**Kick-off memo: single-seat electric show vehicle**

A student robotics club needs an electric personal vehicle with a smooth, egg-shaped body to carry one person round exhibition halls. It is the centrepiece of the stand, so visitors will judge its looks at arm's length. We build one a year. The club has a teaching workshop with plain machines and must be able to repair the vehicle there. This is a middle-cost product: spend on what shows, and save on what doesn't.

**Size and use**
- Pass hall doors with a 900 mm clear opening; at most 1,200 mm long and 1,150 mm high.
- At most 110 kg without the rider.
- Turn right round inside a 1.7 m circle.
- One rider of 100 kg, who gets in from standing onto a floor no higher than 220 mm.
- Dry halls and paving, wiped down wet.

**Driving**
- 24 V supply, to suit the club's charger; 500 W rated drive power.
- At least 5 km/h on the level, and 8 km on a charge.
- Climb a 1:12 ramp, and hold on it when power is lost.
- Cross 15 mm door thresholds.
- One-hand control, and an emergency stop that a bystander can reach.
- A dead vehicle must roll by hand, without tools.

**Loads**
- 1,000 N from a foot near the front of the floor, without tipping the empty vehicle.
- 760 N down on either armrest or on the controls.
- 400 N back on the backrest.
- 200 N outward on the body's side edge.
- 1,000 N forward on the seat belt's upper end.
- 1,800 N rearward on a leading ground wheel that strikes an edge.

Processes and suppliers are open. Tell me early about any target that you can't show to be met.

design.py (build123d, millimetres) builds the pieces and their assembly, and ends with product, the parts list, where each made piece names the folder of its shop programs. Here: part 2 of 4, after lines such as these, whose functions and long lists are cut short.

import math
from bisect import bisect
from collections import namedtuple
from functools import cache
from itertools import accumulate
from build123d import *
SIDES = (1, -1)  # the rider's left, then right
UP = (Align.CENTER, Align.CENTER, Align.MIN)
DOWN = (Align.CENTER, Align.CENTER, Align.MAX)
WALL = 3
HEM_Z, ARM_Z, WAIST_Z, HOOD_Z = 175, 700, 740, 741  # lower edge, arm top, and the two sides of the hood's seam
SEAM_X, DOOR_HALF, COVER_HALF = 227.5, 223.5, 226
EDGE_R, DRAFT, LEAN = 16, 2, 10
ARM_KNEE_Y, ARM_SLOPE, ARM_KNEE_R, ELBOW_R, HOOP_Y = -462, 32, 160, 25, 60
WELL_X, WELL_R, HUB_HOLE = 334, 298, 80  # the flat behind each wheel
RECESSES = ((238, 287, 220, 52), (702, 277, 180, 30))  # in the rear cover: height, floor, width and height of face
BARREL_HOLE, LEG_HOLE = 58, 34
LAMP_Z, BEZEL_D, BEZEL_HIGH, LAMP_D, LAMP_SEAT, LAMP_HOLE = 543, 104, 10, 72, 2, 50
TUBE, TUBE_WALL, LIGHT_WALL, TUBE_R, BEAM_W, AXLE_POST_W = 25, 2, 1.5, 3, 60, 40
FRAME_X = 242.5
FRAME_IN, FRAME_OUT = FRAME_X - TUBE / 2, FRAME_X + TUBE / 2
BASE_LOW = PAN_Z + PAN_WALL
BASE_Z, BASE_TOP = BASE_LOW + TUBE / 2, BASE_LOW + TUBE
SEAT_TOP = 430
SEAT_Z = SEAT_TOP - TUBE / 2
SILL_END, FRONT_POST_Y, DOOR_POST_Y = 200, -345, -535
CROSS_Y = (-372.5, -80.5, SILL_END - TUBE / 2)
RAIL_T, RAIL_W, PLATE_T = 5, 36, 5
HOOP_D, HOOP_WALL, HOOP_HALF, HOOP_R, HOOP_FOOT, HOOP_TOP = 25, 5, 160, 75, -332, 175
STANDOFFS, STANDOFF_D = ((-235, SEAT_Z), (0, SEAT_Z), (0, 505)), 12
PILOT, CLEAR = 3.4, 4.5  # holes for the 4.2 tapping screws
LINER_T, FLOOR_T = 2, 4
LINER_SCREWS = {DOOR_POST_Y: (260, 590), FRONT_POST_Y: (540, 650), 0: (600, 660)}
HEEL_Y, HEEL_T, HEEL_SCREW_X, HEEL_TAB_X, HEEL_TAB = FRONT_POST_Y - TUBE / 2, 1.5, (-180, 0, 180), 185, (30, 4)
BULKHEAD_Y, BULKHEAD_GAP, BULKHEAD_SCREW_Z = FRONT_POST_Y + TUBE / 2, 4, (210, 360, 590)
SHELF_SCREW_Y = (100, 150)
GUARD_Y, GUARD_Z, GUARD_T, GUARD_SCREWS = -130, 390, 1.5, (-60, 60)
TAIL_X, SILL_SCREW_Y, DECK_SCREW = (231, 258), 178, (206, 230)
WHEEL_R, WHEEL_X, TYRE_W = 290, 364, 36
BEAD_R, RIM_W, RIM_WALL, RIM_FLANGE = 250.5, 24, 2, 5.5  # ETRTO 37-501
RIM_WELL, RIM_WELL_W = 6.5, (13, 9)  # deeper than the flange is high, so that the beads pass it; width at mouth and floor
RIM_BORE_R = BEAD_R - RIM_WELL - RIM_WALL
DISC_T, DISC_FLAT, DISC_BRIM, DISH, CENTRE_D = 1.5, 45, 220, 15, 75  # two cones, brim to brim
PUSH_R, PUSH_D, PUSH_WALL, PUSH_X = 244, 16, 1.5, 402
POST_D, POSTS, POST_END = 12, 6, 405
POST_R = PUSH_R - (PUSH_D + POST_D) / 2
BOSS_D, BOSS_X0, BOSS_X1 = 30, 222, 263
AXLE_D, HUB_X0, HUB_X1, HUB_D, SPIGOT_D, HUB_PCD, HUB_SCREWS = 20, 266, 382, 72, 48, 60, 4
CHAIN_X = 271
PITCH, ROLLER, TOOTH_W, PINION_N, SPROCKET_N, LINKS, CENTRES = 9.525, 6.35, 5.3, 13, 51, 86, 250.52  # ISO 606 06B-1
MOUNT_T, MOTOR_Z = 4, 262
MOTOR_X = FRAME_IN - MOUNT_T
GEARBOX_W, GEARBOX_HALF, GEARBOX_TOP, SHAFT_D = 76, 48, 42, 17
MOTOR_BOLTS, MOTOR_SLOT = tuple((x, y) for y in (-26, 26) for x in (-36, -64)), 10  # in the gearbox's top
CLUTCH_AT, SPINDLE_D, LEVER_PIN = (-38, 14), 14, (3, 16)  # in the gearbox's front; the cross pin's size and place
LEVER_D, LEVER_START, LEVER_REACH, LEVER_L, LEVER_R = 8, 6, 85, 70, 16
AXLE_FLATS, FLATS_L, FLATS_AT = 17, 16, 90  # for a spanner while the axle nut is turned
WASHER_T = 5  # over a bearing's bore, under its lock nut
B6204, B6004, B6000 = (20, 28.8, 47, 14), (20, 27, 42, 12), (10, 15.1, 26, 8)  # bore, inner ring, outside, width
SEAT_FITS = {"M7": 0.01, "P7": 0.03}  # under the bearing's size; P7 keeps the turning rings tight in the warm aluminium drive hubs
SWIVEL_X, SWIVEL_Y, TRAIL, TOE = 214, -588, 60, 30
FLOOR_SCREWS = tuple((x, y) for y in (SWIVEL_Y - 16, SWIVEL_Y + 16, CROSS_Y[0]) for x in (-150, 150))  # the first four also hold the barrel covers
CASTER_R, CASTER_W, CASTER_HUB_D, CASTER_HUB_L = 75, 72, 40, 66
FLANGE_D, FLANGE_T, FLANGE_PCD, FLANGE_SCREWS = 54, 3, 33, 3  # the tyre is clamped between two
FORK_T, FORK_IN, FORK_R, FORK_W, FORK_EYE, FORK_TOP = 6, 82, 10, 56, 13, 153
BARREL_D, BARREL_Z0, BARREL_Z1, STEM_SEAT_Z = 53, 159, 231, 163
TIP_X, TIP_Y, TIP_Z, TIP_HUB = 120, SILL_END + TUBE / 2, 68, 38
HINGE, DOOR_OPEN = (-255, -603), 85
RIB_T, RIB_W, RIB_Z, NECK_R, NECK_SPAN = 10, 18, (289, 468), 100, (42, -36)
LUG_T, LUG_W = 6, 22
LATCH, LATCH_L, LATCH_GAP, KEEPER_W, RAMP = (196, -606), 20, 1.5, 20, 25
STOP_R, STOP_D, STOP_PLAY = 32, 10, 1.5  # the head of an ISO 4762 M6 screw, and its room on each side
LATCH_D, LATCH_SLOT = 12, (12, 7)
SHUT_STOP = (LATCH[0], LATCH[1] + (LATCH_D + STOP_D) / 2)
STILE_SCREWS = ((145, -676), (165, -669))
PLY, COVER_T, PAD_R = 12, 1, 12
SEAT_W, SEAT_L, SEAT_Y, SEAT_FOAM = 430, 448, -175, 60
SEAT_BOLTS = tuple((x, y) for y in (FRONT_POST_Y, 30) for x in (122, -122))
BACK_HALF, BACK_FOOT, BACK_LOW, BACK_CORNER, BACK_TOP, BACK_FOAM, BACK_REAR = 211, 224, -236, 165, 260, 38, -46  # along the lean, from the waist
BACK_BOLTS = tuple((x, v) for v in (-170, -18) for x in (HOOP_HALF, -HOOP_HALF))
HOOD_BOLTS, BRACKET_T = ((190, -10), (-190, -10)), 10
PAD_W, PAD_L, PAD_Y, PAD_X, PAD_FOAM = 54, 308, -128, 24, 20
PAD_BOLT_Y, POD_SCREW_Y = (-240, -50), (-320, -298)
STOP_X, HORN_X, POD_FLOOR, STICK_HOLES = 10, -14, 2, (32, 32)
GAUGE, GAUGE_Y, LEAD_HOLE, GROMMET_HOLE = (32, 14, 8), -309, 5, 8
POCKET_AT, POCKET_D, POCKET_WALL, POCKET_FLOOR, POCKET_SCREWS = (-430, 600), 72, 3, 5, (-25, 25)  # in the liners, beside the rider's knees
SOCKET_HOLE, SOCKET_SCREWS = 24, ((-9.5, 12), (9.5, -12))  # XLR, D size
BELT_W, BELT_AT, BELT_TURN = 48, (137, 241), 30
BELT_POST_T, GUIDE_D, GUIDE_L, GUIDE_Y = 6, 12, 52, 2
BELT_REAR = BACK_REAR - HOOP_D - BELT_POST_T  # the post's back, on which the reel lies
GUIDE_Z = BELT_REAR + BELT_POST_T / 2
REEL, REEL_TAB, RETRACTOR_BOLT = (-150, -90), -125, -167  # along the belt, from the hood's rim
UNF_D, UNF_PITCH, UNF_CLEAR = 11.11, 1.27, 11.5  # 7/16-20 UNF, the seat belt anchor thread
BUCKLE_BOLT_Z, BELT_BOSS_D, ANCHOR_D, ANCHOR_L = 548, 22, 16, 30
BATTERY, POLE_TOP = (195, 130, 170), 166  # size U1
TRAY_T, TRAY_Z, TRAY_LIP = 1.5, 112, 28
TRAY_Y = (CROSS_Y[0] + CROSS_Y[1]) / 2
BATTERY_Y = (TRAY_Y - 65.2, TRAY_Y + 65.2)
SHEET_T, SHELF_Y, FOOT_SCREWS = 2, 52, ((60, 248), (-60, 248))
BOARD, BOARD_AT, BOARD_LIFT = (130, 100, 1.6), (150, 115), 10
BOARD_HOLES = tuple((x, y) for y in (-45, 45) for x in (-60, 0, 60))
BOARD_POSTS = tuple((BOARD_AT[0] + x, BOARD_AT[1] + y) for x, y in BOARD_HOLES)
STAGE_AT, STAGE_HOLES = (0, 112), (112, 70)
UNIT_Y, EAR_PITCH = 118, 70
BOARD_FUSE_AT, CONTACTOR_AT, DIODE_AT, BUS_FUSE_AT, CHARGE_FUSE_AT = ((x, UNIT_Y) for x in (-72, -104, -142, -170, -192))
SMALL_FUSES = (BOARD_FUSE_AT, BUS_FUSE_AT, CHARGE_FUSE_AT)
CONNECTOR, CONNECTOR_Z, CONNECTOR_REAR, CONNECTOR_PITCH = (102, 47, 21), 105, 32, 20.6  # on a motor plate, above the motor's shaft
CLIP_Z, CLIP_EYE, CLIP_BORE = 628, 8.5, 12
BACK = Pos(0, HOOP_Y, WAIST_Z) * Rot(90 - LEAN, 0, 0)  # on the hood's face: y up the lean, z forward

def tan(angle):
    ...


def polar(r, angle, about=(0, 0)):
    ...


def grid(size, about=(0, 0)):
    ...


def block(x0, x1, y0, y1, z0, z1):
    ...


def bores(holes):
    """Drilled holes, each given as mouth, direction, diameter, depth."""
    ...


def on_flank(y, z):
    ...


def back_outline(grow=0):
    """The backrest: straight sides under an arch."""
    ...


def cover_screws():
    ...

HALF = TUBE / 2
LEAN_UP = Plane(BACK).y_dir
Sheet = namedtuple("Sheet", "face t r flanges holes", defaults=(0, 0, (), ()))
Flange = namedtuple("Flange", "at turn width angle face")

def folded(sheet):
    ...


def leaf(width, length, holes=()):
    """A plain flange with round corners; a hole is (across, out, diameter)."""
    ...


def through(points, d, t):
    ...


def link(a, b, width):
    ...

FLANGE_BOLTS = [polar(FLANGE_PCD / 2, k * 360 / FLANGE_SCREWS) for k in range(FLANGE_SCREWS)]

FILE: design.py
def belt_post_sheet():
    """Welded across the back hoop, it carries the reel, and between its ears the bar over which the belt leaves the hood."""
    ear, seat, top = GUIDE_L / 2, GUIDE_Y - GUIDE_D / 2, GUIDE_Y + GUIDE_D / 2 + 3
    with BuildSketch() as post:
        right = [(18, RETRACTOR_BOLT - 16), (18, -120), (38, -100), (38, -70), (ear + 6, -25), (ear + 6, top), (ear, top), (ear, seat)]
        Polygon(right + [(-x, y) for x, y in reversed(right)], align=None)
        fillet([v for v in post.vertices() if abs(v.Y - seat) > 1], 2.5)
        with Locations((0, RETRACTOR_BOLT)):
            Circle(UNF_CLEAR / 2, mode=Mode.SUBTRACT)
        with Locations((0, REEL_TAB)):
            RectangleRounded(11, 7, 1, mode=Mode.SUBTRACT)  # the reel's tab, which keeps it from turning
    return Sheet(post.sketch, BELT_POST_T)


def make_belt_post():
    return folded(belt_post_sheet())


def battery_tray_sheet():
    r = TRAY_T
    half_x, half_y = BATTERY[0] / 2 + 2 - r, (CROSS_Y[1] - CROSS_Y[0] - TUBE) / 2 - TRAY_T - r
    with BuildSketch() as floor:
        Rectangle(2 * half_x, 2 * half_y)
        with Locations(grid((2 * half_x, 2 * half_y))):
            Circle(4, mode=Mode.SUBTRACT)  # corner reliefs
        with Locations([(0, y - TRAY_Y) for y in BATTERY_Y]):
            RectangleRounded(140, 80, 20, mode=Mode.SUBTRACT)
    wall, lip = leaf(2 * half_x - 8, BASE_TOP - 6 - TRAY_Z - TRAY_T - r), leaf(2 * half_y - 8, TRAY_LIP - TRAY_T - r)
    return Sheet(floor.sketch, TRAY_T, r, [Flange((s * half_x, 0), -90 * s, 2 * half_y - 8, 90, lip) for s in SIDES]
                 + [Flange((0, s * half_y), 90 - 90 * s, 2 * half_x - 8, 90, wall) for s in SIDES])


def make_battery_tray():
    return folded(battery_tray_sheet())


def chain_guard_sheet():
    t, half, length = GUARD_T, CHAIN_X - FRAME_OUT - 2 * GUARD_T, 394
    with BuildSketch() as roof:
        with Locations((3, 0)):
            Rectangle(2 * half + 2, length)
        Rectangle(2 * half, 160)
    up = SEAT_Z - GUARD_Z - 2 * t
    return Sheet(roof.sketch, t, t, [Flange((-half, 0), 90, 160, 90, leaf(160, up + 9, [(y, up, CLEAR) for y in GUARD_SCREWS])),
                                     Flange((half + 4, 0), -90, length, -90, leaf(length, 55))])


def make_chain_guard():
    return folded(chain_guard_sheet())


def floor_plate_sheet():
    half, rear = SEAM_X - 1, HEEL_Y - 3.5
    with BuildSketch() as floor:
        with BuildLine():
            Polyline((half, -640), (half, rear), (-half, rear), (-half, -640))
            ThreePointArc((-half, -640), (0, -724), (half, -640))
        make_face()
        fillet(floor.vertices(), 6)
        with Locations([(s * HEEL_TAB_X, HEEL_Y - FLOOR_T / 2) for s in SIDES]):
            RectangleRounded(HEEL_TAB[0] + 24, 18, 5)
            SlotCenterToCenter(HEEL_TAB[0] + 2, FLOOR_T, mode=Mode.SUBTRACT)  # for the heel board's tabs
        with Locations([(s * SWIVEL_X, SWIVEL_Y) for s in SIDES]):
            Circle(BARREL_HOLE / 2 + 1, mode=Mode.SUBTRACT)
        with Locations(FLOOR_SCREWS):
            Circle(CLEAR / 2, mode=Mode.SUBTRACT)
    return Sheet(floor.sketch, FLOOR_T)


def make_floor_plate():
    return folded(floor_plate_sheet())


def heel_board_sheet():
    """The hatch to batteries, motors and chains: with its screws out, it lifts out of the floor and comes off over the freewheel levers."""
    foot = BASE_TOP + FLOOR_T
    with BuildSketch() as board:
        with Locations((0, foot + 1)):
            RectangleRounded(2 * SEAM_X - 3, SEAT_TOP - foot - HEEL_TAB[1] - 3, 3, align=(Align.CENTER, Align.MIN))
        with Locations([(s * HEEL_TAB_X, foot) for s in SIDES]):
            RectangleRounded(HEEL_TAB[0], 2 * HEEL_TAB[1], 1)
        with Locations([(x, SEAT_Z) for x in HEEL_SCREW_X]):
            Circle(CLEAR / 2, mode=Mode.SUBTRACT)
        with Locations([(s * (MOTOR_X + CLUTCH_AT[0]), MOTOR_Z + CLUTCH_AT[1] + LEVER_L / 2 - 4) for s in SIDES]):
            SlotOverall(LEVER_L + 18, LEVER_D + 2, rotation=90, mode=Mode.SUBTRACT)
    return Sheet(board.sketch, HEEL_T)


def make_heel_board():
    return folded(heel_board_sheet())


def bulkhead_sheet():
    """It shuts the chain's room off from the footwell."""
    low, top, sill, cable = BASE_LOW + BULKHEAD_GAP, ARM_Z - 12, BASE_TOP + 3, FRAME_OUT + CLIP_EYE
    edge = [(round(on_flank(BULKHEAD_Y, z)[0].X) - WALL - BULKHEAD_GAP, z) for z in (180, 230, 300, 480, 675)]
    with BuildSketch() as wall:
        with BuildLine():
            Polyline(edge[-1], (edge[-1][0] - 12, top), (FRAME_IN + 1, top), (FRAME_IN + 1, sill), (cable + 3, sill), (cable + 3, low), (edge[0][0] - 10, low), edge[0])
            ThreePointArc(*edge[:3])
            ThreePointArc(*edge[2:])
        make_face()
        with Locations((FRAME_X, SEAT_Z)):
            RectangleRounded(TUBE + 7, TUBE + 7, 3, mode=Mode.SUBTRACT)  # seat rail
        add(link((FRAME_IN, CLIP_Z), (cable, CLIP_Z), CLIP_BORE), mode=Mode.SUBTRACT)  # the controls' cables
        with Locations([(FRAME_X, z) for z in BULKHEAD_SCREW_Z]):
            Circle(CLEAR / 2, mode=Mode.SUBTRACT)
    return Sheet(wall.sketch, LINER_T)


def make_bulkhead():
    return folded(bulkhead_sheet())


def liner_sheet():
    heel, front, top, foot = HEEL_Y - 4, DOOR_POST_Y - 10, ARM_Z - WALL - 1, BASE_TOP + FLOOR_T + 1
    with BuildSketch() as liner:
        Polygon((front, foot), (heel, foot), (heel, SEAT_TOP + 3), (92, SEAT_TOP + 3), (92, top), (ARM_KNEE_Y + 2, top),
                (-594, 607), (-594, 515), (front, 515), align=None)
        knee = liner.vertices().sort_by_distance((ARM_KNEE_Y, top))
        fillet(knee[1:], 4)
        fillet(liner.vertices().sort_by_distance((ARM_KNEE_Y, top))[0], ARM_KNEE_R)
        with Locations([(y, z) for y, zs in LINER_SCREWS.items() for z in zs] + [(FRONT_POST_Y, POCKET_AT[1] + v) for v in POCKET_SCREWS]):
            Circle(CLEAR / 2, mode=Mode.SUBTRACT)
        with Locations((0, BUCKLE_BOLT_Z - 14)):
            RectangleRounded(32, 64, 2, mode=Mode.SUBTRACT)  # the belt's anchor
        with Locations(POCKET_AT):
            Circle(POCKET_D / 2 + 0.5, mode=Mode.SUBTRACT)
    return Sheet(liner.sketch, LINER_T)


def make_liner():
    return folded(liner_sheet())


def ears(at):
    return [(at[0], at[1] + s * EAR_PITCH / 2) for s in SIDES]


SHELF_NUTS = grid(STAGE_HOLES, STAGE_AT) + [ear for place in (CONTACTOR_AT, DIODE_AT, *SMALL_FUSES) for ear in ears(place)]


def electronics_plate_sheet():
    t, (z, floor, _, _) = SHEET_T, RECESSES[0]
    edge, up = floor - WALL - 2 * t, z - BASE_TOP - 2 * t
    with BuildSketch() as plate:
        left = [(FRAME_OUT, SHELF_Y), (FRAME_OUT, SILL_END - 10), (105, SILL_END + 30), (105, edge)]
        Polygon(left + [(-x, y) for x, y in reversed(left)], align=None)
        fillet(plate.vertices().filter_by_position(Axis.Y, 0, edge - 1), 6)
        with Locations([(s * FRAME_X, y) for s in SIDES for y in (*SHELF_SCREW_Y, SILL_SCREW_Y)]):
            Circle(CLEAR / 2, mode=Mode.SUBTRACT)
        with Locations(BOARD_POSTS):
            Circle(1.7, mode=Mode.SUBTRACT)
    return Sheet(plate.sketch, t, t, [Flange((0, edge), 0, 210, 90, leaf(210, up + 13))], through(SHELF_NUTS, 5.4, t)
                 + [((x, y - WALL, z - BASE_TOP), (0, -1, 0), 6.4, t + 1) for x, y, z in cover_screws()[:2]])


def make_electronics_plate():
    return folded(electronics_plate_sheet())


def rear_deck_sheet():
    t, low = SHEET_T, HOOD_Z - SHEET_T
    rear = RECESSES[1][1] - WALL - 2 * t
    bolt = (BACK * Pos(*BACK_BOLTS[-1], BACK_REAR - HOOP_D - 2 * t)).position  # level with the bend's axis, behind the hoop
    down = (low - t - bolt.Z) / LEAN_UP.Z
    front, width = bolt.Y + down * LEAN_UP.Y, 2 * HOOP_HALF + 30
    with BuildSketch() as deck:
        left = [(width / 2, front), (width / 2, front + 50), (DECK_SCREW[0] + 10, DECK_SCREW[1] - 12), (DECK_SCREW[0] + 10, DECK_SCREW[1] + 12), (90, rear - 14), (90, rear)]
        Polygon(left + [(-x, y) for x, y in reversed(left)], align=None)
        fillet(deck.vertices().filter_by_position(Axis.Y, front + 1, rear - 1), 10)
        with Locations((0, front + 55)):
            SlotOverall(260, 60, mode=Mode.SUBTRACT)
        with Locations([*FOOT_SCREWS, *((s * DECK_SCREW[0], DECK_SCREW[1]) for s in SIDES)]):
            Circle(CLEAR / 2, mode=Mode.SUBTRACT)
    return Sheet(deck.sketch, t, t, [Flange((0, front), 180, width, LEAN - 90, leaf(width, down + 14, [(s * HOOP_HALF, down, 6.6) for s in SIDES])),
                                     Flange((0, rear), 0, 180, -90, leaf(180, low - t - RECESSES[1][0] + 13))],
                 [((x, y - WALL, z - low), (0, -1, 0), 6.4, t + 1) for x, y, z in cover_screws()[2:]])


def make_rear_deck():
    return folded(rear_deck_sheet())


def hinge_lug_sheet():
    """One end of its slot stops the open door; the other lies 3 mm beyond the shut door's screw."""
    root, knee = DOOR_POST_Y - HALF, (HINGE[0] - 2, DOOR_POST_Y - 38)
    first = NECK_SPAN[0] - DOOR_OPEN + math.degrees((STOP_PLAY - 0.1) / STOP_R)
    with BuildSketch() as lug:
        add(link(HINGE, knee, LUG_W))
        add(link(knee, (-FRAME_X, root), LUG_W))
        with Locations((-FRAME_X, root)):
            Rectangle(60, 30, align=(Align.CENTER, Align.MIN), mode=Mode.SUBTRACT)
        with BuildLine(mode=Mode.PRIVATE):
            swing = CenterArc(HINGE, STOP_R, first, DOOR_OPEN)
        SlotArc(swing, LUG_W + 2 * STOP_PLAY)
        for angle in (first, 0, first + DOOR_OPEN):
            add(link(HINGE, polar(STOP_R, angle, HINGE), LUG_W))
        SlotArc(swing, STOP_D + 2 * STOP_PLAY, mode=Mode.SUBTRACT)
    return Sheet(lug.sketch, LUG_T, holes=through([HINGE], 8, LUG_T))


def make_hinge_lug():
    return folded(hinge_lug_sheet())


def latch_keeper_sheet():
    """The latch pin rides up its ramp, and drops into the slot as the latch's body meets the stop screw just behind it."""
    root, tongue = DOOR_POST_Y - HALF, 22
    with BuildSketch() as lug:
        add(link(LATCH, (FRAME_X, root), KEEPER_W))
        with Locations((FRAME_X, root)):
            Rectangle(60, 30, align=(Align.CENTER, Align.MIN), mode=Mode.SUBTRACT)
        add(link(LATCH, SHUT_STOP, KEEPER_W))
        with Locations(LATCH):
            Rectangle(KEEPER_W, tongue, align=(Align.CENTER, Align.MAX))
            SlotOverall(*LATCH_SLOT, mode=Mode.SUBTRACT)
    return Sheet(lug.sketch, PLATE_T, 6, [Flange((LATCH[0], LATCH[1] - tongue), 180, KEEPER_W, -RAMP, leaf(KEEPER_W, 28))], through([SHUT_STOP], 6, PLATE_T))


def make_latch_keeper():
    return folded(latch_keeper_sheet())


DOOR_STOP = polar(STOP_R, NECK_SPAN[0], HINGE)


def lower_rib_sheet():
    """A bow between the stiles, on a swan neck that reaches round the side shell's edge."""
    (x0, y0), (x1, y1) = STILE_SCREWS
    with BuildSketch() as rib:
        with Locations(HINGE):
            Circle(12)
        add(link(HINGE, polar(NECK_R, NECK_SPAN[0], HINGE), RIB_W))
        with BuildLine(mode=Mode.PRIVATE):
            neck = CenterArc(HINGE, NECK_R, NECK_SPAN[1], NECK_SPAN[0] - NECK_SPAN[1] - 1)
            bow = ThreePointArc((4 - x0, y0 - 1), (0, -694), (x0 - 4, y0 - 1))
        SlotArc(neck, RIB_W)
        SlotArc(bow, RIB_W)
        for s in SIDES:
            add(link((s * x0, y0), (s * x1, y1), RIB_W))
    return Sheet(rib.sketch, RIB_T, holes=through([HINGE], 12, RIB_T) + through([DOOR_STOP], 6, RIB_T)
                 + through([(s * x, y) for s in SIDES for x, y in STILE_SCREWS], CLEAR, RIB_T))


def make_lower_rib():
    return folded(lower_rib_sheet())


def upper_rib_sheet():
    lower = lower_rib_sheet()
    with BuildSketch() as rib:
        add(lower.face)
        add(link((STILE_SCREWS[1][0] + 2, STILE_SCREWS[1][1] + 3), LATCH, RIB_W))
        with Locations(LATCH):
            Circle(14)
    return Sheet(rib.sketch, RIB_T, holes=through([LATCH], LATCH_D, RIB_T) + lower.holes)


def make_upper_rib():
    return folded(upper_rib_sheet())


# ======== Turned pieces. Outside and inside are (diameter, z), rising in z.

Turned = namedtuple("Turned", "outside inside holes", defaults=((), ()))


def plain(d, length, edge=0.5):
    return [(d - 2 * edge, 0), (d, abs(edge)), (d, length - abs(edge)), (d - 2 * edge, length)]


def seats(d, bore, length, low, high, fit="M7"):
    """A through bore with a bearing seat at each end."""
    seat = d - SEAT_FITS[fit]
    return [(seat + 1, 0), (seat, 0.5), (seat, low), (bore, low), (bore, length - high), (seat, length - high), (seat, length - 0.5), (seat + 1, length)]


def blind_thread(top, d, deep, core, drilled):
    return [(0, 0), (0, top - drilled - 0.3 * core), (core, top - drilled), (core, top - deep), (d, top - deep), (d, top)]


HUB_L, BOSS_L, COLLAR = HUB_X1 - HUB_X0, BOSS_X1 - BOSS_X0, HUB_X0 - BOSS_X1
HUB_FACES = (CHAIN_X + TOOTH_W / 2 - HUB_X0, WHEEL_X - DISH - DISC_T - HUB_X0)  # for the sprocket and for the wheel
BARREL_L, STEM_SEAT, STEM_TOP = BARREL_Z1 - BARREL_Z0, STEM_SEAT_Z - FORK_TOP, BARREL_Z1 - FORK_TOP - 0.5
POST_L = POST_END - WHEEL_X - DISC_T
STANDOFF_L = WELL_X - WALL - FRAME_OUT
CASTER_END = FLANGE_T + CASTER_HUB_L
HUB_BOLTS = [polar(HUB_PCD / 2, k * 360 / HUB_SCREWS) for k in range(HUB_SCREWS)]
WHEEL_BOLTS = [polar(HUB_PCD / 2, (k + 0.5) * 360 / HUB_SCREWS) for k in range(HUB_SCREWS)]
POST_PLACES = [polar(POST_R, k * 360 / POSTS) for k in range(POSTS)]
TURNED = {
    "axle_boss": Turned(plain(BOSS_D, BOSS_L), plain(AXLE_D, BOSS_L, -0.5)),
    "stub_axle": Turned([(13, -BOSS_L - 26), (16, -BOSS_L - 24.5), (16, 2 - BOSS_L), (18.95, 2 - BOSS_L), (19.95, 2.5 - BOSS_L), (19.95, 0), (26, 0), (26, COLLAR),
                         (AXLE_D, COLLAR), (AXLE_D, COLLAR + HUB_L - 1.5), (AXLE_D - 1, COLLAR + HUB_L - 1), (12, COLLAR + HUB_L - 1),
                         (12, COLLAR + HUB_L + 21), (9, COLLAR + HUB_L + 22.5)]),
    "wheel_hub": Turned([(SPIGOT_D - 1, 0), (SPIGOT_D, 0.5), (SPIGOT_D, HUB_FACES[0]), (HUB_D - 1, HUB_FACES[0]), (HUB_D, HUB_FACES[0] + 0.5), (HUB_D, 20), (44, 20),
                         (44, HUB_FACES[1] - 15), (HUB_D, HUB_FACES[1] - 15), (HUB_D, HUB_FACES[1] - 0.5), (HUB_D - 1, HUB_FACES[1]), (SPIGOT_D, HUB_FACES[1]),
                         (SPIGOT_D, HUB_L - 0.5), (SPIGOT_D - 1, HUB_L)], seats(B6004[2], 37, HUB_L, B6004[3], B6004[3], "P7"),
                        [((x, y, HUB_FACES[0]), (0, 0, 1), 6, 14) for x, y in HUB_BOLTS] + [((x, y, HUB_FACES[1]), (0, 0, -1), 6, 16.5) for x, y in WHEEL_BOLTS]),
    "wheel_centre": Turned(plain(CENTRE_D, 2 * DISH), plain(SPIGOT_D + 0.2, 2 * DISH, -0.5), through(WHEEL_BOLTS, 6.6, 2 * DISH)),
    "hub_spacer": Turned(plain(25, HUB_L - 2 * B6004[3]), [(21, 0), (21, HUB_L - 2 * B6004[3])]),
    "bearing_washer": Turned(plain(25, WASHER_T, 0.3), [(12.5, 0), (12.5, WASHER_T)]),
    "caster_barrel": Turned(plain(BARREL_D, BARREL_L), seats(B6204[2], 37, BARREL_L, STEM_SEAT_Z + B6204[3] - BARREL_Z0, B6204[3])),
    "caster_stem": Turned([(17, -4), (18, -3.5), (18, 0), (34, 0), (34, 3), (25, 3), (25, STEM_SEAT), (B6204[0], STEM_SEAT), (B6204[0], STEM_TOP - 0.5),
                           (B6204[0] - 1, STEM_TOP), (12, STEM_TOP), (12, STEM_TOP + 21.5), (9, STEM_TOP + 23)]),
    "stem_spacer": Turned(plain(27, BARREL_Z1 - STEM_SEAT_Z - 2 * B6204[3]), [(21, 0), (21, BARREL_Z1 - STEM_SEAT_Z - 2 * B6204[3])]),
    "caster_hub": Turned([(FLANGE_D - 1, 0), (FLANGE_D, 0.5), (FLANGE_D, FLANGE_T), (CASTER_HUB_D, FLANGE_T), (CASTER_HUB_D, CASTER_END - 0.5), (CASTER_HUB_D - 1, CASTER_END)],
                         seats(B6000[2], 22, CASTER_END, FLANGE_T + B6000[3], B6000[3]), [((x, y, CASTER_END), (0, 0, -1), *size) for x, y in FLANGE_BOLTS for size in ((2.5, 11), (3, 9))]),
    "caster_spacer": Turned(plain(14, CASTER_HUB_L - 2 * B6000[3], 0.3), [(10.4, 0), (10.4, CASTER_HUB_L - 2 * B6000[3])]),
    "fork_spacer": Turned(plain(14, (FORK_IN - CASTER_HUB_L) / 2, 0.3), [(10.4, 0), (10.4, (FORK_IN - CASTER_HUB_L) / 2)]),
    "anti_tip_sleeve": Turned(plain(11.8, TIP_HUB + 1, 0.3), [(8.2, 0), (8.2, TIP_HUB + 1)]),
    "shell_standoff": Turned(plain(STANDOFF_D, STANDOFF_L), blind_thread(STANDOFF_L, 6, 14, 5, 18)),
    "push_rim_post": Turned(plain(POST_D, POST_L), blind_thread(POST_L, 5, 12, 4.2, 15)),
    "threaded_boss": Turned(plain(ANCHOR_D, ANCHOR_L), blind_thread(ANCHOR_L, 8, 17, 6.8, 22)),
    "belt_boss": Turned(plain(BELT_BOSS_D, ANCHOR_L), [(UNF_D, 0), (UNF_D, ANCHOR_L)]),
}


def lathed(outside, inside=(), holes=()):
    inside = inside or [(0, outside[0][1]), (0, outside[-1][1])]
    with BuildPart() as piece:
        with BuildSketch(Plane.XZ):
            Polygon([(d / 2, z) for d, z in [*outside, *reversed(inside)]], align=None)
        revolve(axis=Axis.Z)
        if holes:
            add(bores(holes), mode=Mode.SUBTRACT)
    return piece.part


def make_axle_boss():
    return lathed(*TURNED["axle_boss"])


def make_stub_axle():
    with BuildPart() as axle:
        add(lathed(*TURNED["stub_axle"]))
        with Locations([(s * (AXLE_FLATS + AXLE_D) / 2, 0, FLATS_AT) for s in SIDES]):
            Box(AXLE_D, AXLE_D, FLATS_L, mode=Mode.SUBTRACT)
    return axle.part


def make_wheel_hub():
    return lathed(*TURNED["wheel_hub"])


def make_wheel_centre():
    return lathed(*TURNED["wheel_centre"])


def make_hub_spacer():  # of steel, so that the hub nut does not shorten it and pinch the bearings
    return lathed(*TURNED["hub_spacer"])


def make_bearing_washer():
    return lathed(*TURNED["bearing_washer"])


def make_caster_barrel():
    return lathed(*TURNED["caster_barrel"])


def make_caster_stem():
    return lathed(*TURNED["caster_stem"])


def make_stem_spacer():
    return lathed(*TURNED["stem_spacer"])


def make_caster_hub():
    return lathed(*TURNED["caster_hub"])


def make_caster_spacer():
    return lathed(*TURNED["caster_spacer"])


def make_fork_spacer():
    return lathed(*TURNED["fork_spacer"])


def make_anti_tip_sleeve():
    return lathed(*TURNED["anti_tip_sleeve"])


def make_shell_standoff():
    return lathed(*TURNED["shell_standoff"])


def make_threaded_boss():
    return lathed(*TURNED["threaded_boss"])


def make_belt_boss():
    return lathed(*TURNED["belt_boss"])


def make_push_rim_post():
    return lathed(*TURNED["push_rim_post"])


# ======== Drive wheel

DISC_PROFILE = [(SPIGOT_D / 2 + 0.15, 0), (DISC_FLAT, 0), (DISC_BRIM, DISH), (RIM_BORE_R, DISH)]
RIM_HALF = ((-RIM_WELL - RIM_WALL, RIM_WELL_W[1] / 2 + 1.5), (-RIM_WALL, RIM_WELL_W[0] / 2 + 1.5), (-RIM_WALL, RIM_W / 2), (RIM_FLANGE, RIM_W / 2),
            (RIM_FLANGE, RIM_W / 2 - RIM_WALL), (0, RIM_W / 2 - RIM_WALL), (0, RIM_WELL_W[0] / 2), (-RIM_WELL, RIM_WELL_W[1] / 2))
RIM_SECTION = [(BEAD_R + r, s * z) for s in SIDES for r, z in RIM_HALF[::s]]
DISC_HOLES = ([((x, y, 0), (0, 0, -1), 6.6, DISC_T + 1) for x, y in WHEEL_BOLTS]
              + [((x, y, DISH), (0, 0, -1), 5.5, DISC_T + 1) for x, y in POST_PLACES])


def make_wheel_disc():
    """Its z points into the wheel, from the face that lies on the wheel's centre."""
    with BuildPart() as disc:
        with BuildSketch(Plane.XZ):
            Polygon([(r, z - DISC_T) for r, z in DISC_PROFILE] + DISC_PROFILE[::-1], align=None)
        revolve(axis=Axis.Z)
        add(bores(DISC_HOLES), mode=Mode.SUBTRACT)
    return disc.part


def make_wheel_rim():
    with BuildPart() as rim:
        with BuildSketch(Plane.XZ):
            Polygon(RIM_SECTION, align=None)
        revolve(axis=Axis.Z)
    return rim.part


def make_push_rim():
    with BuildPart() as rim:
        Torus(PUSH_R, PUSH_D / 2)
        Torus(PUSH_R, PUSH_D / 2 - PUSH_WALL, mode=Mode.SUBTRACT)
    return rim.part


# ======== Upholstery: a plywood board on z = 0, foam on it, and a cover over both

Cushion = namedtuple("Cushion", "outline ply foam bolts")
INSERT_PILOT = 9


def oblong(width, length, r):
    def outline(grow=0):
        with BuildSketch() as shape:
            RectangleRounded(width + 2 * grow, length + 2 * grow, r + grow)
        return shape.sketch
    return outline


CUSHIONS = {"seat": Cushion(oblong(SEAT_W, SEAT_L, 30), PLY, SEAT_FOAM, [(x, y - SEAT_Y) for x, y in SEAT_BOLTS]),
            "back": Cushion(back_outline, PLY, BACK_FOAM, [*BACK_BOLTS, *HOOD_BOLTS]),
            "arm": Cushion(oblong(PAD_W, PAD_L, 18), PLY, PAD_FOAM, [(0, y - PAD_Y) for y in PAD_BOLT_Y])}


def padded(c, low, grow=0):
    with BuildPart() as pad:
        extrude(Pos(0, 0, low) * c.outline(grow), c.ply + c.foam + grow - low, dir=(0, 0, 1))
        fillet(pad.edges().group_by(Axis.Z)[-1], PAD_R + grow)
    return pad.part


def cushion_board(c):
    with BuildPart() as board:
        extrude(c.outline(), c.ply, dir=(0, 0, 1))
        add(bores(through(c.bolts, INSERT_PILOT, c.ply)), mode=Mode.SUBTRACT)
    return board.part


def cushion_cover(c):
    with BuildPart() as cover:
        add(padded(c, 0, COVER_T))  # glued round the board's edge, not turned under it
        add(padded(c, 0), mode=Mode.SUBTRACT)
    return cover.part


def make_seat_board():
    return cushion_board(CUSHIONS["seat"])


def make_seat_foam():
    return padded(CUSHIONS["seat"], PLY)


def make_seat_cover():
    return cushion_cover(CUSHIONS["seat"])


def make_back_board():
    return cushion_board(CUSHIONS["back"])


def make_back_foam():
    return padded(CUSHIONS["back"], PLY)


def make_back_cover():
    return cushion_cover(CUSHIONS["back"])


def make_arm_board():
    return cushion_board(CUSHIONS["arm"])


def make_arm_foam():
    return padded(CUSHIONS["arm"], PLY)


def make_arm_cover():
    return cushion_cover(CUSHIONS["arm"])


# ======== Bought parts

ACROSS_FLATS = {6: 10, 8: 13, 10: 16, 12: 18, 16: 24}


def ring(bore, outside, length):
    return lathed([(outside, 0), (outside, length)], [(bore, 0), (bore, length)])


def screw(d, length, head, high, socket=0, domed=True, point=0.6):
    """A button, pan or cap head, with a hexagon socket or else a cross recess."""
    crown = [(head, 0.3 * high), (0.85 * head, 0.65 * high), (0.55 * head, high)] if domed else [(head, 0.9 * high), (0.9 * head, high)]
    with BuildPart() as piece:
        add(lathed([(max(d - 2 * point, 0.2 * d), -length), (d, point - length), (d, 0), (head, 0), *crown]))
        with BuildSketch(Plane.XY.offset(high)):
            if socket:
                RegularPolygon(socket / 2, 6, major_radius=False)
            else:
                Rectangle(0.5 * head, 0.12 * head)
                Rectangle(0.12 * head, 0.5 * head)
        extrude(amount=-0.55 * high, mode=Mode.SUBTRACT)
    return piece.part


def button_screw(d, length):
    return screw(d, length, {4: 7.6, 5: 9.5, 6: 10.5, 8: 14}[d], 0.55 * d, {4: 2.5, 5: 3, 6: 4, 8: 5}[d])


def tapping_screw(d, length):
    return screw(d, length, 1.9 * d, 0.83 * d, point=0.8 * d)


def hexagon(flats, high, bore=0):
    with BuildPart() as piece:
        with BuildSketch():
            RegularPolygon(flats / 2, 6, major_radius=False)
            if bore:
                Circle(bore / 2, mode=Mode.SUBTRACT)
        extrude(amount=high)
    return piece.part


def hex_bolt(d, length):
    with BuildPart() as bolt:
        add(hexagon(ACROSS_FLATS[d], {6: 4, 8: 5.3, 10: 6.4}[d]))
        add(lathed([(d - 1.2, -length), (d, 0.6 - length), (d, 0)]))
    return bolt.part


def lock_nut(d):
    flats, (body, high) = ACROSS_FLATS[d], {8: (6.8, 9.2), 10: (8.4, 11.4), 12: (10.8, 14.4), 16: (14.8, 19.6)}[d]
    with BuildPart() as nut:
        add(hexagon(flats, body, d))
        add(lathed([(0.94 * flats, body), (0.8 * flats, high)], [(d, body), (d, high)]))
    return nut.part


def clinch_nut(d):
    body = {4: 7.9, 5: 8.7}[d]
    return lathed([(d + 1.4, -0.9), (d + 1.4, 0), (body, 0), (body, 2)], [(d, -0.9), (d, 2)])


def inner_ring(size):
    return ring(size[0], size[1], size[3])


def outer_ring(size):
    _, inner, outside, width = size
    lip = outside - 0.25 * (outside - size[0])
    return lathed([(inner + 0.3, 0.3), (lip, 0.3), (lip, 0), (outside, 0), (outside, width), (lip, width), (lip, width - 0.3)], [(inner + 0.3, width - 0.3)])


def make_wood_insert():
    with BuildPart() as insert:
        add(lathed([(8.5, -10.8), (12, -9), (12, 0), (14, 0), (14, 1.2)], [(6, -10.8), (6, 1.2)]))
        add(Pos(0, 0, -2.8) * hexagon(6.2, 4), mode=Mode.SUBTRACT)
    return insert.part


def pitch_radius(teeth):
    return PITCH / 2 / math.sin(math.pi / teeth)


def toothed(teeth):
    """ISO 606 teeth, with a gap along +x."""
    p, seat, flank, t = pitch_radius(teeth), 0.51 * ROLLER, 0.12 * ROLLER * (teeth + 2), 110 + 45 / teeth
    end, centre = polar(seat, t, (p, 0)), polar(seat + flank, t, (p, 0))
    on, tip = (polar(flank, t + 180 + math.degrees(run / flank), centre) for run in (1.3, 2.6))
    with BuildSketch() as wheel:
        with BuildLine():
            for k in range(teeth):
                a, b, c, d, e, f, g = (Vector(x, s * y).rotate(Axis.Z, k * 360 / teeth) for s, (x, y) in
                                       ((-1, tip), (-1, on), (-1, end), (1, (p - seat, 0)), (1, end), (1, on), (1, tip)))
                ThreePointArc(a, b, c)
                ThreePointArc(c, d, e)
                ThreePointArc(e, f, g)
                Line(g, a.rotate(Axis.Z, 360 / teeth))
        make_face()
    return wheel.sketch


PINION_L, PINION_HUB, KEY_TOP = 25, 28, 10.5
KEY_AT = PINION_L / 2 - TOOTH_W / 2


def make_pinion():
    with BuildPart() as pinion:
        extrude(toothed(PINION_N), TOOTH_W / 2, both=True)
        with Locations((0, 0, -TOOTH_W / 2)):
            Cylinder(PINION_HUB / 2, PINION_L, align=UP)
        Hole(SHAFT_D / 2)
        Box(KEY_TOP + 0.3, 5, 3 * PINION_L, align=(Align.MIN, Align.CENTER, Align.CENTER), mode=Mode.SUBTRACT)  # DIN 6885
        add(bores([((0, 0, PINION_L / 2), (1, 0, 0), 5, PINION_HUB)]), mode=Mode.SUBTRACT)
    return pinion.part


def make_wheel_sprocket():
    with BuildPart() as sprocket:
        extrude(toothed(SPROCKET_N), TOOTH_W / 2, both=True)
        Hole(SPIGOT_D / 2 + 0.05)
        with Locations(HUB_BOLTS):
            Hole(3.3)
        with PolarLocations(53, 8, 22.5):
            Hole(13)
    return sprocket.part


CHAIN_SLANT = math.degrees(math.asin((pitch_radius(SPROCKET_N) - pitch_radius(PINION_N)) / CENTRES))
CHAIN_RUN = CENTRES * math.cos(math.radians(CHAIN_SLANT)) / PITCH  # pitches in each straight


def make_chain():
    small, large, top = pitch_radius(PINION_N), pitch_radius(SPROCKET_N), 90 + CHAIN_SLANT
    wrap, pins = SPROCKET_N * top / 180, []
    for k in range(LINKS):
        if k < CHAIN_RUN:
            pins.append(polar(k * PITCH, CHAIN_SLANT, polar(small, top)))
        elif k < CHAIN_RUN + wrap:
            pins.append(polar(large, top - (k - CHAIN_RUN) * 360 / SPROCKET_N, (CENTRES, 0)))
        elif k < 2 * CHAIN_RUN + wrap:
            pins.append(polar((k - CHAIN_RUN - wrap) * PITCH, 180 - CHAIN_SLANT, polar(large, -top, (CENTRES, 0))))
        else:
            pins.append(polar(small, -top - (k - 2 * CHAIN_RUN - wrap) * 360 / PINION_N))
    plates = [link(a, b, 8.2).face() for a, b in zip(pins, pins[1:] + pins[:1])]
    with BuildPart() as chain:
        for s in SIDES:
            extrude([Pos(0, 0, s * 2.86) * f for f in plates[::2]], 1.3, dir=(0, 0, s))  # inner plates
            extrude([Pos(0, 0, s * 4.3) * f for f in plates[1::2]], 1.1, dir=(0, 0, s))  # outer plates
        with Locations(pins):
            add(lathed([(3.3, -6.75), (3.3, -5), (ROLLER, -5), (ROLLER, 5), (3.3, 5), (3.3, 6.75)]))
    return chain.part


MOTOR_AXIS, MOTOR_D, MOTOR_L = (-42, -32), 80, 150


@cache
def make_left_gearbox():
    with BuildPart() as box:
        with BuildSketch(Plane.YZ):
            with Locations((0, GEARBOX_TOP)):
                RectangleRounded(2 * GEARBOX_HALF, 114, 14, align=(Align.CENTER, Align.MAX))
        extrude(amount=-GEARBOX_W)
        fillet(box.faces().sort_by(Axis.X)[0].edges(), 6)
        add(bores([((0, 0, 0), (1, 0, 0), 34, 8), ((-GEARBOX_W - 4, 0, 0), (1, 0, 0), 40, 6),
                   ((MOTOR_AXIS[0], GEARBOX_HALF, MOTOR_AXIS[1]), (0, -1, 0), MOTOR_D - 2, 14)]))  # seal boss, bearing cap, motor flange
        add(bores([((8, 0, 0), (-1, 0, 0), 20.06, 68.1), ((CLUTCH_AT[0], -GEARBOX_HALF, CLUTCH_AT[1]), (0, 1, 0), SPINDLE_D + 0.06, 20)]
                  + [((x, y, GEARBOX_TOP), (0, 0, -1), 8, 18) for x, y in MOTOR_BOLTS]), mode=Mode.SUBTRACT)
    return box.part

def make_clutch_spindle():
    """A quarter turn draws the dog clutch between worm wheel and output shaft; the gearbox has a detent at each end."""
    socket = LEVER_D + 0.2
    return lathed([(SPINDLE_D, -20), (SPINDLE_D, 24)], [(0, -20), (0, LEVER_START), (socket, LEVER_START), (socket, 23.5), (socket + 1, 24)],
                  [((SPINDLE_D / 2, 0, LEVER_PIN[1]), (-1, 0, 0), LEVER_PIN[0], SPINDLE_D)])


def make_right_gearbox():
    with BuildPart() as box:
        add(make_left_gearbox())
        mirror(about=Plane.YZ, mode=Mode.REPLACE)
    return box.part


def make_motor():
    d = MOTOR_D
    with BuildPart() as motor:
        add(lathed([(d, 0), (d, 12), (d - 4, 12), (d - 4, MOTOR_L - 36), (d, MOTOR_L - 36), (d, MOTOR_L)]))
        with Locations((0, 0, 12)):
            with PolarLocations(d / 2 - 2.5, 4, 45):
                Cylinder(2, MOTOR_L - 48, align=UP)  # tie bolts
        with Locations((0, 0, MOTOR_L - 18)):
            Cylinder(9, d + 4, rotation=(0, 90, 0))  # brush caps
        add(bores([((0, 0, MOTOR_L - 18), (0, 1, 0), 14, d / 2 + 6)]))  # lead gland
    return motor.part


def make_brake():
    with BuildPart() as brake:
        add(lathed([(74, 0), (74, 34), (62, 40)]))
        add(bores([((0, 0, 14), (0, 1, 0), 8, 41)]))  # lead gland
    return brake.part


def make_key():
    with BuildPart() as key:
        with BuildSketch():
            SlotOverall(20, 5)
        extrude(amount=5)
    return key.part


KEY_SEAT = Pos(KEY_TOP - 5, 0, KEY_AT) * Rot(0, 90, 0)


def make_output_shaft():
    """Its z points inboard, from the chain's plane."""
    shoulder = PINION_L - TOOTH_W / 2
    with BuildPart() as shaft:
        add(lathed([(SHAFT_D - 2, -5), (SHAFT_D, -4), (SHAFT_D, shoulder), (20, shoulder), (20, CHAIN_X - MOTOR_X + 60)]))
        add(KEY_SEAT * make_key(), mode=Mode.SUBTRACT)
    return shaft.part


def make_tyre():
    bead, lip = RIM_W / 2 - RIM_WALL, BEAD_R + RIM_FLANGE + 0.5
    with BuildPart() as tyre:
        with BuildSketch(Plane.XZ):
            with BuildLine():
                Polyline((lip, bead), (BEAD_R, bead), (BEAD_R, -bead), (lip, -bead))
                ThreePointArc((lip, -bead), (WHEEL_R, 0), (lip, bead))
            make_face()
            with Locations([polar(TYRE_W / 2, a, (WHEEL_R - TYRE_W / 2, 0)) for a in (-40, -14, 14, 40)]):
                Rectangle(3, 1.6, mode=Mode.SUBTRACT)  # ribbed tread
        revolve(axis=Axis.Z)
    return tyre.part


def make_caster_tyre():
    with BuildPart() as tyre:
        Cylinder(CASTER_R, CASTER_W)
        fillet(tyre.edges().filter_by(GeomType.CIRCLE), 20)
        Hole(CASTER_HUB_D / 2 - 1)  # it is stretched over the hub
        with Locations([(0, 0, s * (CASTER_HUB_L / 2 + FLANGE_T + 0.5)) for s in SIDES]):
            Cylinder(FLANGE_D / 2 + 0.2, 2 * FLANGE_T, mode=Mode.SUBTRACT)  # each flange squeezes it by 0.5
    return tyre.part


def make_anti_tip_wheel():
    half = [(30, 0), (30, 15), (52, 15), (52, 3), (67, 3), (75, 7)]
    return lathed(half + [(d, TIP_HUB - z) for d, z in reversed(half)], [(12, 0), (12, TIP_HUB)])


TERMINALS, LUG_PALM = ((75, 42), (-75, 42)), 2  # plus, then minus


def make_battery():
    length, width, high = BATTERY
    with BuildPart() as battery:
        with BuildSketch():
            RectangleRounded(length, width, 5)
        extrude(amount=high - 10)
        with Locations([(x, y, high - 10) for x, y in TERMINALS]):
            Cylinder(9, POLE_TOP - high + 10, align=UP)
        add(bores([((x, y, POLE_TOP), (0, 0, -1), 6, 12) for x, y in TERMINALS]), mode=Mode.SUBTRACT)
        with Locations((0, -40, high - 10)):
            Box(150, 26, 3, align=UP)  # valve cover
    return battery.part


def palm():
    """The flat tongue under a terminal bolt."""
    with BuildPart() as tongue:
        extrude(link((0, 0), (0, -12), 12), LUG_PALM, dir=(0, 0, 1))
        Hole(3.2)
    return tongue.part


def make_fuse_holder():
    with BuildPart() as holder:
        add(block(-14, 14, -43, -13, -4, 34))  # fuse, stud and the lead's lug, under their cap
        fillet(holder.edges().filter_by(Axis.Z), 5)
        add(palm())
    return holder.part


def make_cable_lug():
    with BuildPart() as lug:
        add(palm())
        add(bores([((0, -13, 4), (0, -1, 0), 13, 22)]))  # the barrel in its sleeve
    return lug.part


def make_terminal_boot():
    with BuildPart() as boot:
        add(lathed([(24, -6), (24, 7), (18, 10)], [(17.4, -6), (17.4, 7), (0, 7), (0, 10)]))  # it grips the pole
        add(block(-6.2, 6.2, -13, 0, -6, LUG_PALM + 0.2), mode=Mode.SUBTRACT)
    return boot.part


def make_battery_connector():
    """The half toward +x is screwed down; the other, on a battery's leads, pulls off by its grip."""
    length, width, thick = CONNECTOR
    with BuildPart() as pair:
        add(block(CONNECTOR_REAR - length, CONNECTOR_REAR, -width / 2, width / 2, 0, thick))
        fillet(pair.edges().filter_by(Axis.X), 3)
        with Locations((CONNECTOR_REAR - length + 14, 0, thick)):
            Box(8, width - 8, 14, align=UP)
        with GridLocations(0, CONNECTOR_PITCH, 1, 2):
            Hole(2.75)
    return pair.part


def make_battery_strap():
    x, top = BATTERY[0] / 2, TRAY_T + BATTERY[2] - 10
    left = [(x + 2 + TRAY_T, 0), (x + 2 + TRAY_T, TRAY_LIP), (x, top)]
    with BuildPart() as strap:
        with BuildSketch(Plane.XZ):
            loop = Polygon(left + [(-u, v) for u, v in reversed(left)], align=None)
            offset(amount=1.5)
            add(loop, mode=Mode.SUBTRACT)
        extrude(amount=12.5, both=True)
        with Locations((0, 0, top)):
            Box(40, 32, 10, align=UP)  # cam buckle
    return strap.part


def make_power_stage():
    with BuildPart() as stage:
        Box(STAGE_HOLES[0] + 12, 90, 3, align=UP)
        Box(96, 90, 40, align=UP)
        with Locations((0, 0, 24)):
            with GridLocations(9, 0, 10, 1):
                Box(6, 90, 20, align=UP, mode=Mode.SUBTRACT)  # cooling fins
            with GridLocations(0, 74, 1, 2):
                Box(96, 16, 16, align=UP)  # covered screw terminals
        with Locations(grid(STAGE_HOLES)):
            Hole(CLEAR / 2)
    return stage.part


def eared(width, length, high, corner):
    """A small unit on a foot with two screw ears, and two covered terminals on top."""
    with BuildPart() as unit:
        with BuildSketch():
            SlotCenterToCenter(EAR_PITCH, 16, rotation=90)
        extrude(amount=3)
        with BuildSketch():
            RectangleRounded(width, length, corner)
        extrude(amount=high - 6)
        with GridLocations(0, 26, 1, 2):
            Cylinder(6, high, align=UP)
        with Locations(ears((0, 0))):
            Hole(CLEAR / 2)
    return unit.part


def make_control_board():
    with BuildPart() as board:
        with BuildSketch():
            Rectangle(*BOARD[:2])
            with Locations(BOARD_HOLES):
                Circle(1.6, mode=Mode.SUBTRACT)
        extrude(amount=BOARD[2])
    return board.part


def make_charge_socket():
    """XLR, three sleeves sunk in the insert: plus, minus and inhibit."""
    with BuildPart() as socket:
        with BuildSketch():
            RectangleRounded(26, 31, 3.5)
            with Locations(SOCKET_SCREWS):
                Circle(1.6, mode=Mode.SUBTRACT)
        extrude(amount=2.5)
        Cylinder(SOCKET_HOLE / 2 - 0.3, 24, align=DOWN)
        with BuildSketch(Plane.XY.offset(2.5)):
            Circle(9.6)
            Circle(7.8, mode=Mode.SUBTRACT)
            with PolarLocations(4, 3, 180, 270):
                Circle(1.3)
        extrude(amount=-15, mode=Mode.SUBTRACT)
    return socket.part


def make_battery_gauge():
    with BuildPart() as gauge:
        Box(*GAUGE, align=DOWN)
        with GridLocations(5.5, 0, 5, 1):
            Box(4, 8, 0.4, align=DOWN, mode=Mode.SUBTRACT)  # its five lights
    return gauge.part


def make_horn_switch():
    return lathed([(10, -18), (10, -12), (12, -12), (12, 0), (14, 0), (14, 1), (13, 1.5)], [(0, -18), (0, -4.5), (9.1, -4.5), (9.1, 1.5)])


def make_horn_cap():
    return lathed([(9, -3), (9, 3), (11, 3), (11, 7), (8, 9)])


STICK_TILT, STICK_PIVOT, STICK_D = 18, -8, 6


def make_joystick_base():
    with BuildPart() as base:
        with BuildSketch():
            RectangleRounded(40, 40, 4)
            with Locations(grid(STICK_HOLES)):
                Circle(1.6, mode=Mode.SUBTRACT)
        extrude(amount=2)
        add(lathed([(32, -30), (32, 2), (30, 5), (24, 7)]))
        gate = STICK_D / 2 / math.cos(math.radians(STICK_TILT)) + 0.03
        with Locations((0, 0, STICK_PIVOT)):
            Sphere(8.05, mode=Mode.SUBTRACT)
            Cone(gate, gate + 20 * tan(STICK_TILT), 20, align=UP, mode=Mode.SUBTRACT)
    return base.part


def make_joystick():
    with BuildPart() as stick:
        add(lathed([(STICK_D, STICK_PIVOT), (STICK_D, 14), (11, 14), (20, 34)]))
        with Locations((0, 0, STICK_PIVOT)):
            Sphere(8)
        with Locations((0, 0, 37)):
            Sphere(12)
    return stick.part


def make_lamp():
    return lathed([(10, -18), (10, 0), (LAMP_D, 0), (LAMP_D, 7), (LAMP_D - 4, 9), (LAMP_D - 10, 9)], [(0, -18), (0, 2), (20, 2), (44, 4), (LAMP_D - 14, 7), (LAMP_D - 10, 7)])


def make_lamp_lens():
    r = LAMP_D / 2 - 5
    with BuildPart() as lens:
        with BuildSketch(Plane.XZ):
            with BuildLine():
                Polyline((0, 14), (0, 7), (r, 7), (r, 9))
                TangentArc((0, 14), (r, 9), tangent=(1, 0))
            make_face()
        revolve(axis=Axis.Z)
    return lens.part


def make_hinge_screw():
    with BuildPart() as pin:
        add(Pos(0, 0, 12) * screw(8, 25, 16, 7, 5, domed=False))  # ISO 7379
        Cylinder(4.98, 12, align=UP)
    return pin.part


def make_latch_body():
    with BuildPart() as body:
        add(hexagon(14, 7))
        add(lathed([(10.2, -LATCH_L), (LATCH_D, 0.9 - LATCH_L), (LATCH_D, 0)]))
        Hole(3.03)
    return body.part


def make_latch_pin():
    return lathed([(5, -LATCH_L - 6), (6, -LATCH_L - 5.5), (6, 7.3), (15.5, 7.3), (16, 14), (25, 22), (23, 27), (12, 31.3)])


def anchor_bolt():
    with BuildPart() as bolt:
        add(hexagon(15.9, 7))
        add(lathed([(UNF_D - 1.5, -22.2), (UNF_D, -21.4), (UNF_D, 0)]))
    return bolt.part


def make_belt_reel():
    with BuildPart() as reel:
        add(block(-31, 31, *REEL, BELT_REAR - 55, BELT_REAR))
        fillet(reel.edges().filter_by(Axis.X).group_by(Axis.Z)[0], 16)
        add([block(-16, 16, RETRACTOR_BOLT - 15, REEL[0], BELT_REAR - 3, BELT_REAR), block(-5, 5, REEL_TAB - 1.5, REEL_TAB + 1.5, BELT_REAR, BELT_REAR + 5)])
        add(bores([((0, RETRACTOR_BOLT, BELT_REAR), (0, 0, -1), UNF_CLEAR, 4)]), mode=Mode.SUBTRACT)
    return reel.part


def make_belt_webbing():
    wrap = GUIDE_D / 2 + 0.8
    rear, top = GUIDE_Z - wrap, GUIDE_Y + wrap
    with BuildPart() as belt:
        with BuildLine(Plane.YZ) as path:
            FilletPolyline((REEL[1], rear), (top, rear), (top, -38), (6.5, -8), (-14, 9), (-62, 9), radius=wrap)
        with BuildSketch(Plane((0, REEL[1], rear), (1, 0, 0), (0, 1, 0))):
            Rectangle(BELT_W, 1.4)
        sweep(path=path.line)
        add(block(-BELT_W / 2 - 3, BELT_W / 2 + 3, -70, -56, 6.5, 12))  # the tongue's grip
    return belt.part


def make_belt_tongue():
    with BuildPart() as tongue:
        with BuildSketch(Plane.XY.offset(8)) as blade:
            Polygon((-20, -70), (-12, -80), (-12, -112), (12, -112), (12, -80), (20, -70), align=None)
            fillet(blade.vertices().group_by(Axis.Y)[0], 6)
            with Locations((0, -94)):
                RectangleRounded(11, 20, 2, mode=Mode.SUBTRACT)
        extrude(amount=2.5)
    return tongue.part


def make_buckle():
    """It lies on the seat, on a bracket about its anchor bolt."""
    low = SEAT_TOP + PLY + SEAT_FOAM + COVER_T + 1 - BUCKLE_BOLT_Z
    with BuildPart() as buckle:
        add(block(20, 70, -50, 10, low, low + 24))
        fillet(buckle.edges().filter_by(Axis.Y), 6)
        add([block(0, 3, -14, 14, low, 15), block(0, 30, -12, 10, low, low + 3)])
        add(bores([((0, 0, 0), (1, 0, 0), UNF_CLEAR, 4)]), mode=Mode.SUBTRACT)
    return buckle.part


def make_buckle_button():
    low = SEAT_TOP + PLY + SEAT_FOAM + COVER_T + 1 - BUCKLE_BOLT_Z
    with BuildPart() as button:
        add(block(20, 70, -62, -50, low + 6, low + 28))
        fillet(button.edges().filter_by(Axis.Y).group_by(Axis.Z)[-1], 7)
        add(block(31, 59, -62, -50, low, low + 14), mode=Mode.SUBTRACT)  # the tongue's way in
    return button.part


def tube_plug(width, wall):
    with BuildPart() as plug:
        with BuildSketch():
            RectangleRounded(width - 1, TUBE - 1, TUBE_R)
        extrude(amount=2)
        chamfer(plug.edges().group_by(Axis.Z)[-1], 1)
        with BuildSketch():
            RectangleRounded(width - 2 * wall, TUBE - 2 * wall, TUBE_R - wall)
            Rectangle(width - 8, TUBE - 8, mode=Mode.SUBTRACT)
        extrude(amount=-10)
    return plug.part


def make_grommet():
    return lathed([(GROMMET_HOLE + 3, -1.5), (GROMMET_HOLE + 3, 0), (GROMMET_HOLE + 0.2, 0), (GROMMET_HOLE + 0.2, RAIL_T - 1), (GROMMET_HOLE - 1, RAIL_T)],
                  [(LEAD_HOLE, -1.5), (LEAD_HOLE, RAIL_T)])


def make_cable_clip():
    with BuildPart() as clip:
        Box(19, 19, 1.5, align=UP)
        Box(8, CLIP_BORE + 4, 2 * CLIP_EYE, align=UP)
        add(bores([((-5, 0, CLIP_EYE), (1, 0, 0), CLIP_BORE, 10)]), mode=Mode.SUBTRACT)
    return clip.part


# ======== Catalogue units

KEY_SELECTOR_SWITCH_BEZEL = 30  # bezel diameter
KEY_SELECTOR_SWITCH_RIM = 9  # bezel height above the panel
KEY_SELECTOR_SWITCH_FACE = 19  # diameter of the turning part in the bezel
KEY_SELECTOR_SWITCH_TALL = 42  # highest point above the panel
KEY_SELECTOR_SWITCH_DRAWN = 45  # pointer as drawn, left of upright
KEY_SELECTOR_SWITCH_PANEL = 2  # panel thickness that the nut is drawn for
KEY_SELECTOR_SWITCH_BLOCKS = 1  # contact blocks, side by side
KEY_SELECTOR_SWITCH_DEPTH = 45  # depth behind the panel's front, without wires


def make_key_selector_switch_head():
    with BuildPart() as head:
        with Locations((0, 0, KEY_SELECTOR_SWITCH_RIM / 2)):
            Cylinder(KEY_SELECTOR_SWITCH_BEZEL / 2, KEY_SELECTOR_SWITCH_RIM)
        chamfer(head.edges().group_by(Axis.Z)[-1], 1.5)
        with Locations((0, 0, -8)):
            Cylinder(11, 16)  # M22 barrel through the panel
        with Locations((0, 11.5, -0.4 * KEY_SELECTOR_SWITCH_PANEL)):
            Box(3, 2.4, 0.8 * KEY_SELECTOR_SWITCH_PANEL)  # lug that sits in the hole's notch
        with Locations((0, 0, KEY_SELECTOR_SWITCH_RIM / 2 + 1)):
            Cylinder(KEY_SELECTOR_SWITCH_FACE / 2 + 0.15, KEY_SELECTOR_SWITCH_RIM - 2, mode=Mode.SUBTRACT)  # pocket for the turning part
        with Locations((0, 0, -9)):
            Cylinder(8, 14, mode=Mode.SUBTRACT)
    return head.part


def make_key_selector_switch_nut():
    with BuildPart() as nut:
        with Locations((0, 0, -KEY_SELECTOR_SWITCH_PANEL - 2.5)):
            Cylinder(14.3, 5)
            Cylinder(11, 5, mode=Mode.SUBTRACT)
            with PolarLocations(14.6, 12):
                Cylinder(1.2, 5, mode=Mode.SUBTRACT)  # grips for the ring spanner
    return nut.part


def make_key_selector_switch_lock():
    with BuildPart() as lock:
        with Locations((0, 0, KEY_SELECTOR_SWITCH_RIM / 2 + 1.75)):
            Cylinder(KEY_SELECTOR_SWITCH_FACE / 2, KEY_SELECTOR_SWITCH_RIM - 0.5)
        chamfer(lock.edges().group_by(Axis.Z)[-1], 0.6)
        with Locations((0, 0, (KEY_SELECTOR_SWITCH_RIM + KEY_SELECTOR_SWITCH_TALL) / 2 - 6)):
            Box(2, 8, KEY_SELECTOR_SWITCH_TALL - KEY_SELECTOR_SWITCH_RIM - 12)  # the key's blade
        with BuildSketch(Plane.YZ):
            with Locations((0, KEY_SELECTOR_SWITCH_TALL - 10)):
                RectangleRounded(24, 20, 7)
            with Locations((0, KEY_SELECTOR_SWITCH_TALL - 5)):
                Circle(2.5, mode=Mode.SUBTRACT)  # for a key ring
        extrude(amount=1, both=True)
    return lock.part.rotate(Axis.Z, KEY_SELECTOR_SWITCH_DRAWN)


def make_key_selector_switch_contacts():
    deep = KEY_SELECTOR_SWITCH_DEPTH - 20
    with BuildPart() as block:
        with Locations((0, 0, -16)):
            Box(30, 34, 8)  # carrier, clamped on the barrel
        with Locations((0, 0, -14)):
            Cylinder(11.05, 4, mode=Mode.SUBTRACT)
        with Locations((0, 0, -20 - deep / 2)):
            with GridLocations(20, 1, KEY_SELECTOR_SWITCH_BLOCKS, 1):
                Box(9.8, 40, deep)
        with Locations((0, 0, -KEY_SELECTOR_SWITCH_DEPTH)):
            with GridLocations(20, 30, KEY_SELECTOR_SWITCH_BLOCKS, 2):
                Cylinder(3.3, 8, mode=Mode.SUBTRACT)
        with Locations((0, 0, -KEY_SELECTOR_SWITCH_DEPTH + 3)):
            with GridLocations(20, 30, KEY_SELECTOR_SWITCH_BLOCKS, 2):
                Cylinder(2.9, 2)  # terminal screws
                with Locations((0, 0, -1)):
                    Box(5, 0.8, 1.2, mode=Mode.SUBTRACT)
        with Locations((0, 0, -KEY_SELECTOR_SWITCH_DEPTH + 8)):
            with GridLocations(20, 40, KEY_SELECTOR_SWITCH_BLOCKS, 2):
                Box(5, 8, 4, mode=Mode.SUBTRACT)  # wire entries
    return block.part


EMERGENCY_STOP_D = 16  # threaded body in the hole
EMERGENCY_STOP_COLLAR = 20  # collar diameter
EMERGENCY_STOP_COLLAR_H = 5  # collar height
EMERGENCY_STOP_HEAD = 30  # mushroom head diameter
EMERGENCY_STOP_HEAD_H = 14  # head height
EMERGENCY_STOP_RISE = 27  # head's top above the panel, without a key
EMERGENCY_STOP_TRAVEL = 4  # travel to the latch
EMERGENCY_STOP_KEY_D = 0  # lock barrel in the head, 0 for twist release
EMERGENCY_STOP_PANEL = 2  # panel thickness that it is drawn for
EMERGENCY_STOP_MAX_PANEL = 3.5  # thickest panel
EMERGENCY_STOP_NUT = 20  # fixing ring diameter
EMERGENCY_STOP_NUT_H = 4  # fixing ring height
EMERGENCY_STOP_DEEP = 28  # depth behind the panel's front, without solder tabs
EMERGENCY_STOP_BLOCK_W = 8.8  # width of one contact block
EMERGENCY_STOP_BLOCK_L = 17.8  # length of the contact blocks
EMERGENCY_STOP_BLOCKS = 2  # contact blocks side by side
EMERGENCY_STOP_SCREW = 0  # head of a terminal screw, turned from behind (0: solder tabs)
EMERGENCY_STOP_TERM_W = 2.8  # solder tab's width (0: screw terminals)
EMERGENCY_STOP_TERM_T = 0.5  # solder tab's thickness
EMERGENCY_STOP_TERM_L = 6  # solder tab's length


def make_emergency_stop_body():
    with BuildPart() as body:
        Cylinder(EMERGENCY_STOP_COLLAR / 2, EMERGENCY_STOP_COLLAR_H, align=(Align.CENTER, Align.CENTER, Align.MIN))
        fillet(body.edges().group_by(Axis.Z)[-1], 1.2)
        Cylinder(EMERGENCY_STOP_D / 2, EMERGENCY_STOP_MAX_PANEL + EMERGENCY_STOP_NUT_H + 2, rotation=(180, 0, 0), align=(Align.CENTER, Align.CENTER, Align.MIN))
        with Locations((0, 0, EMERGENCY_STOP_COLLAR_H)):
            Cylinder(0.41 * EMERGENCY_STOP_D + 0.15, 2 * EMERGENCY_STOP_TRAVEL + 2, mode=Mode.SUBTRACT)  # the head's stem slides here
    return body.part
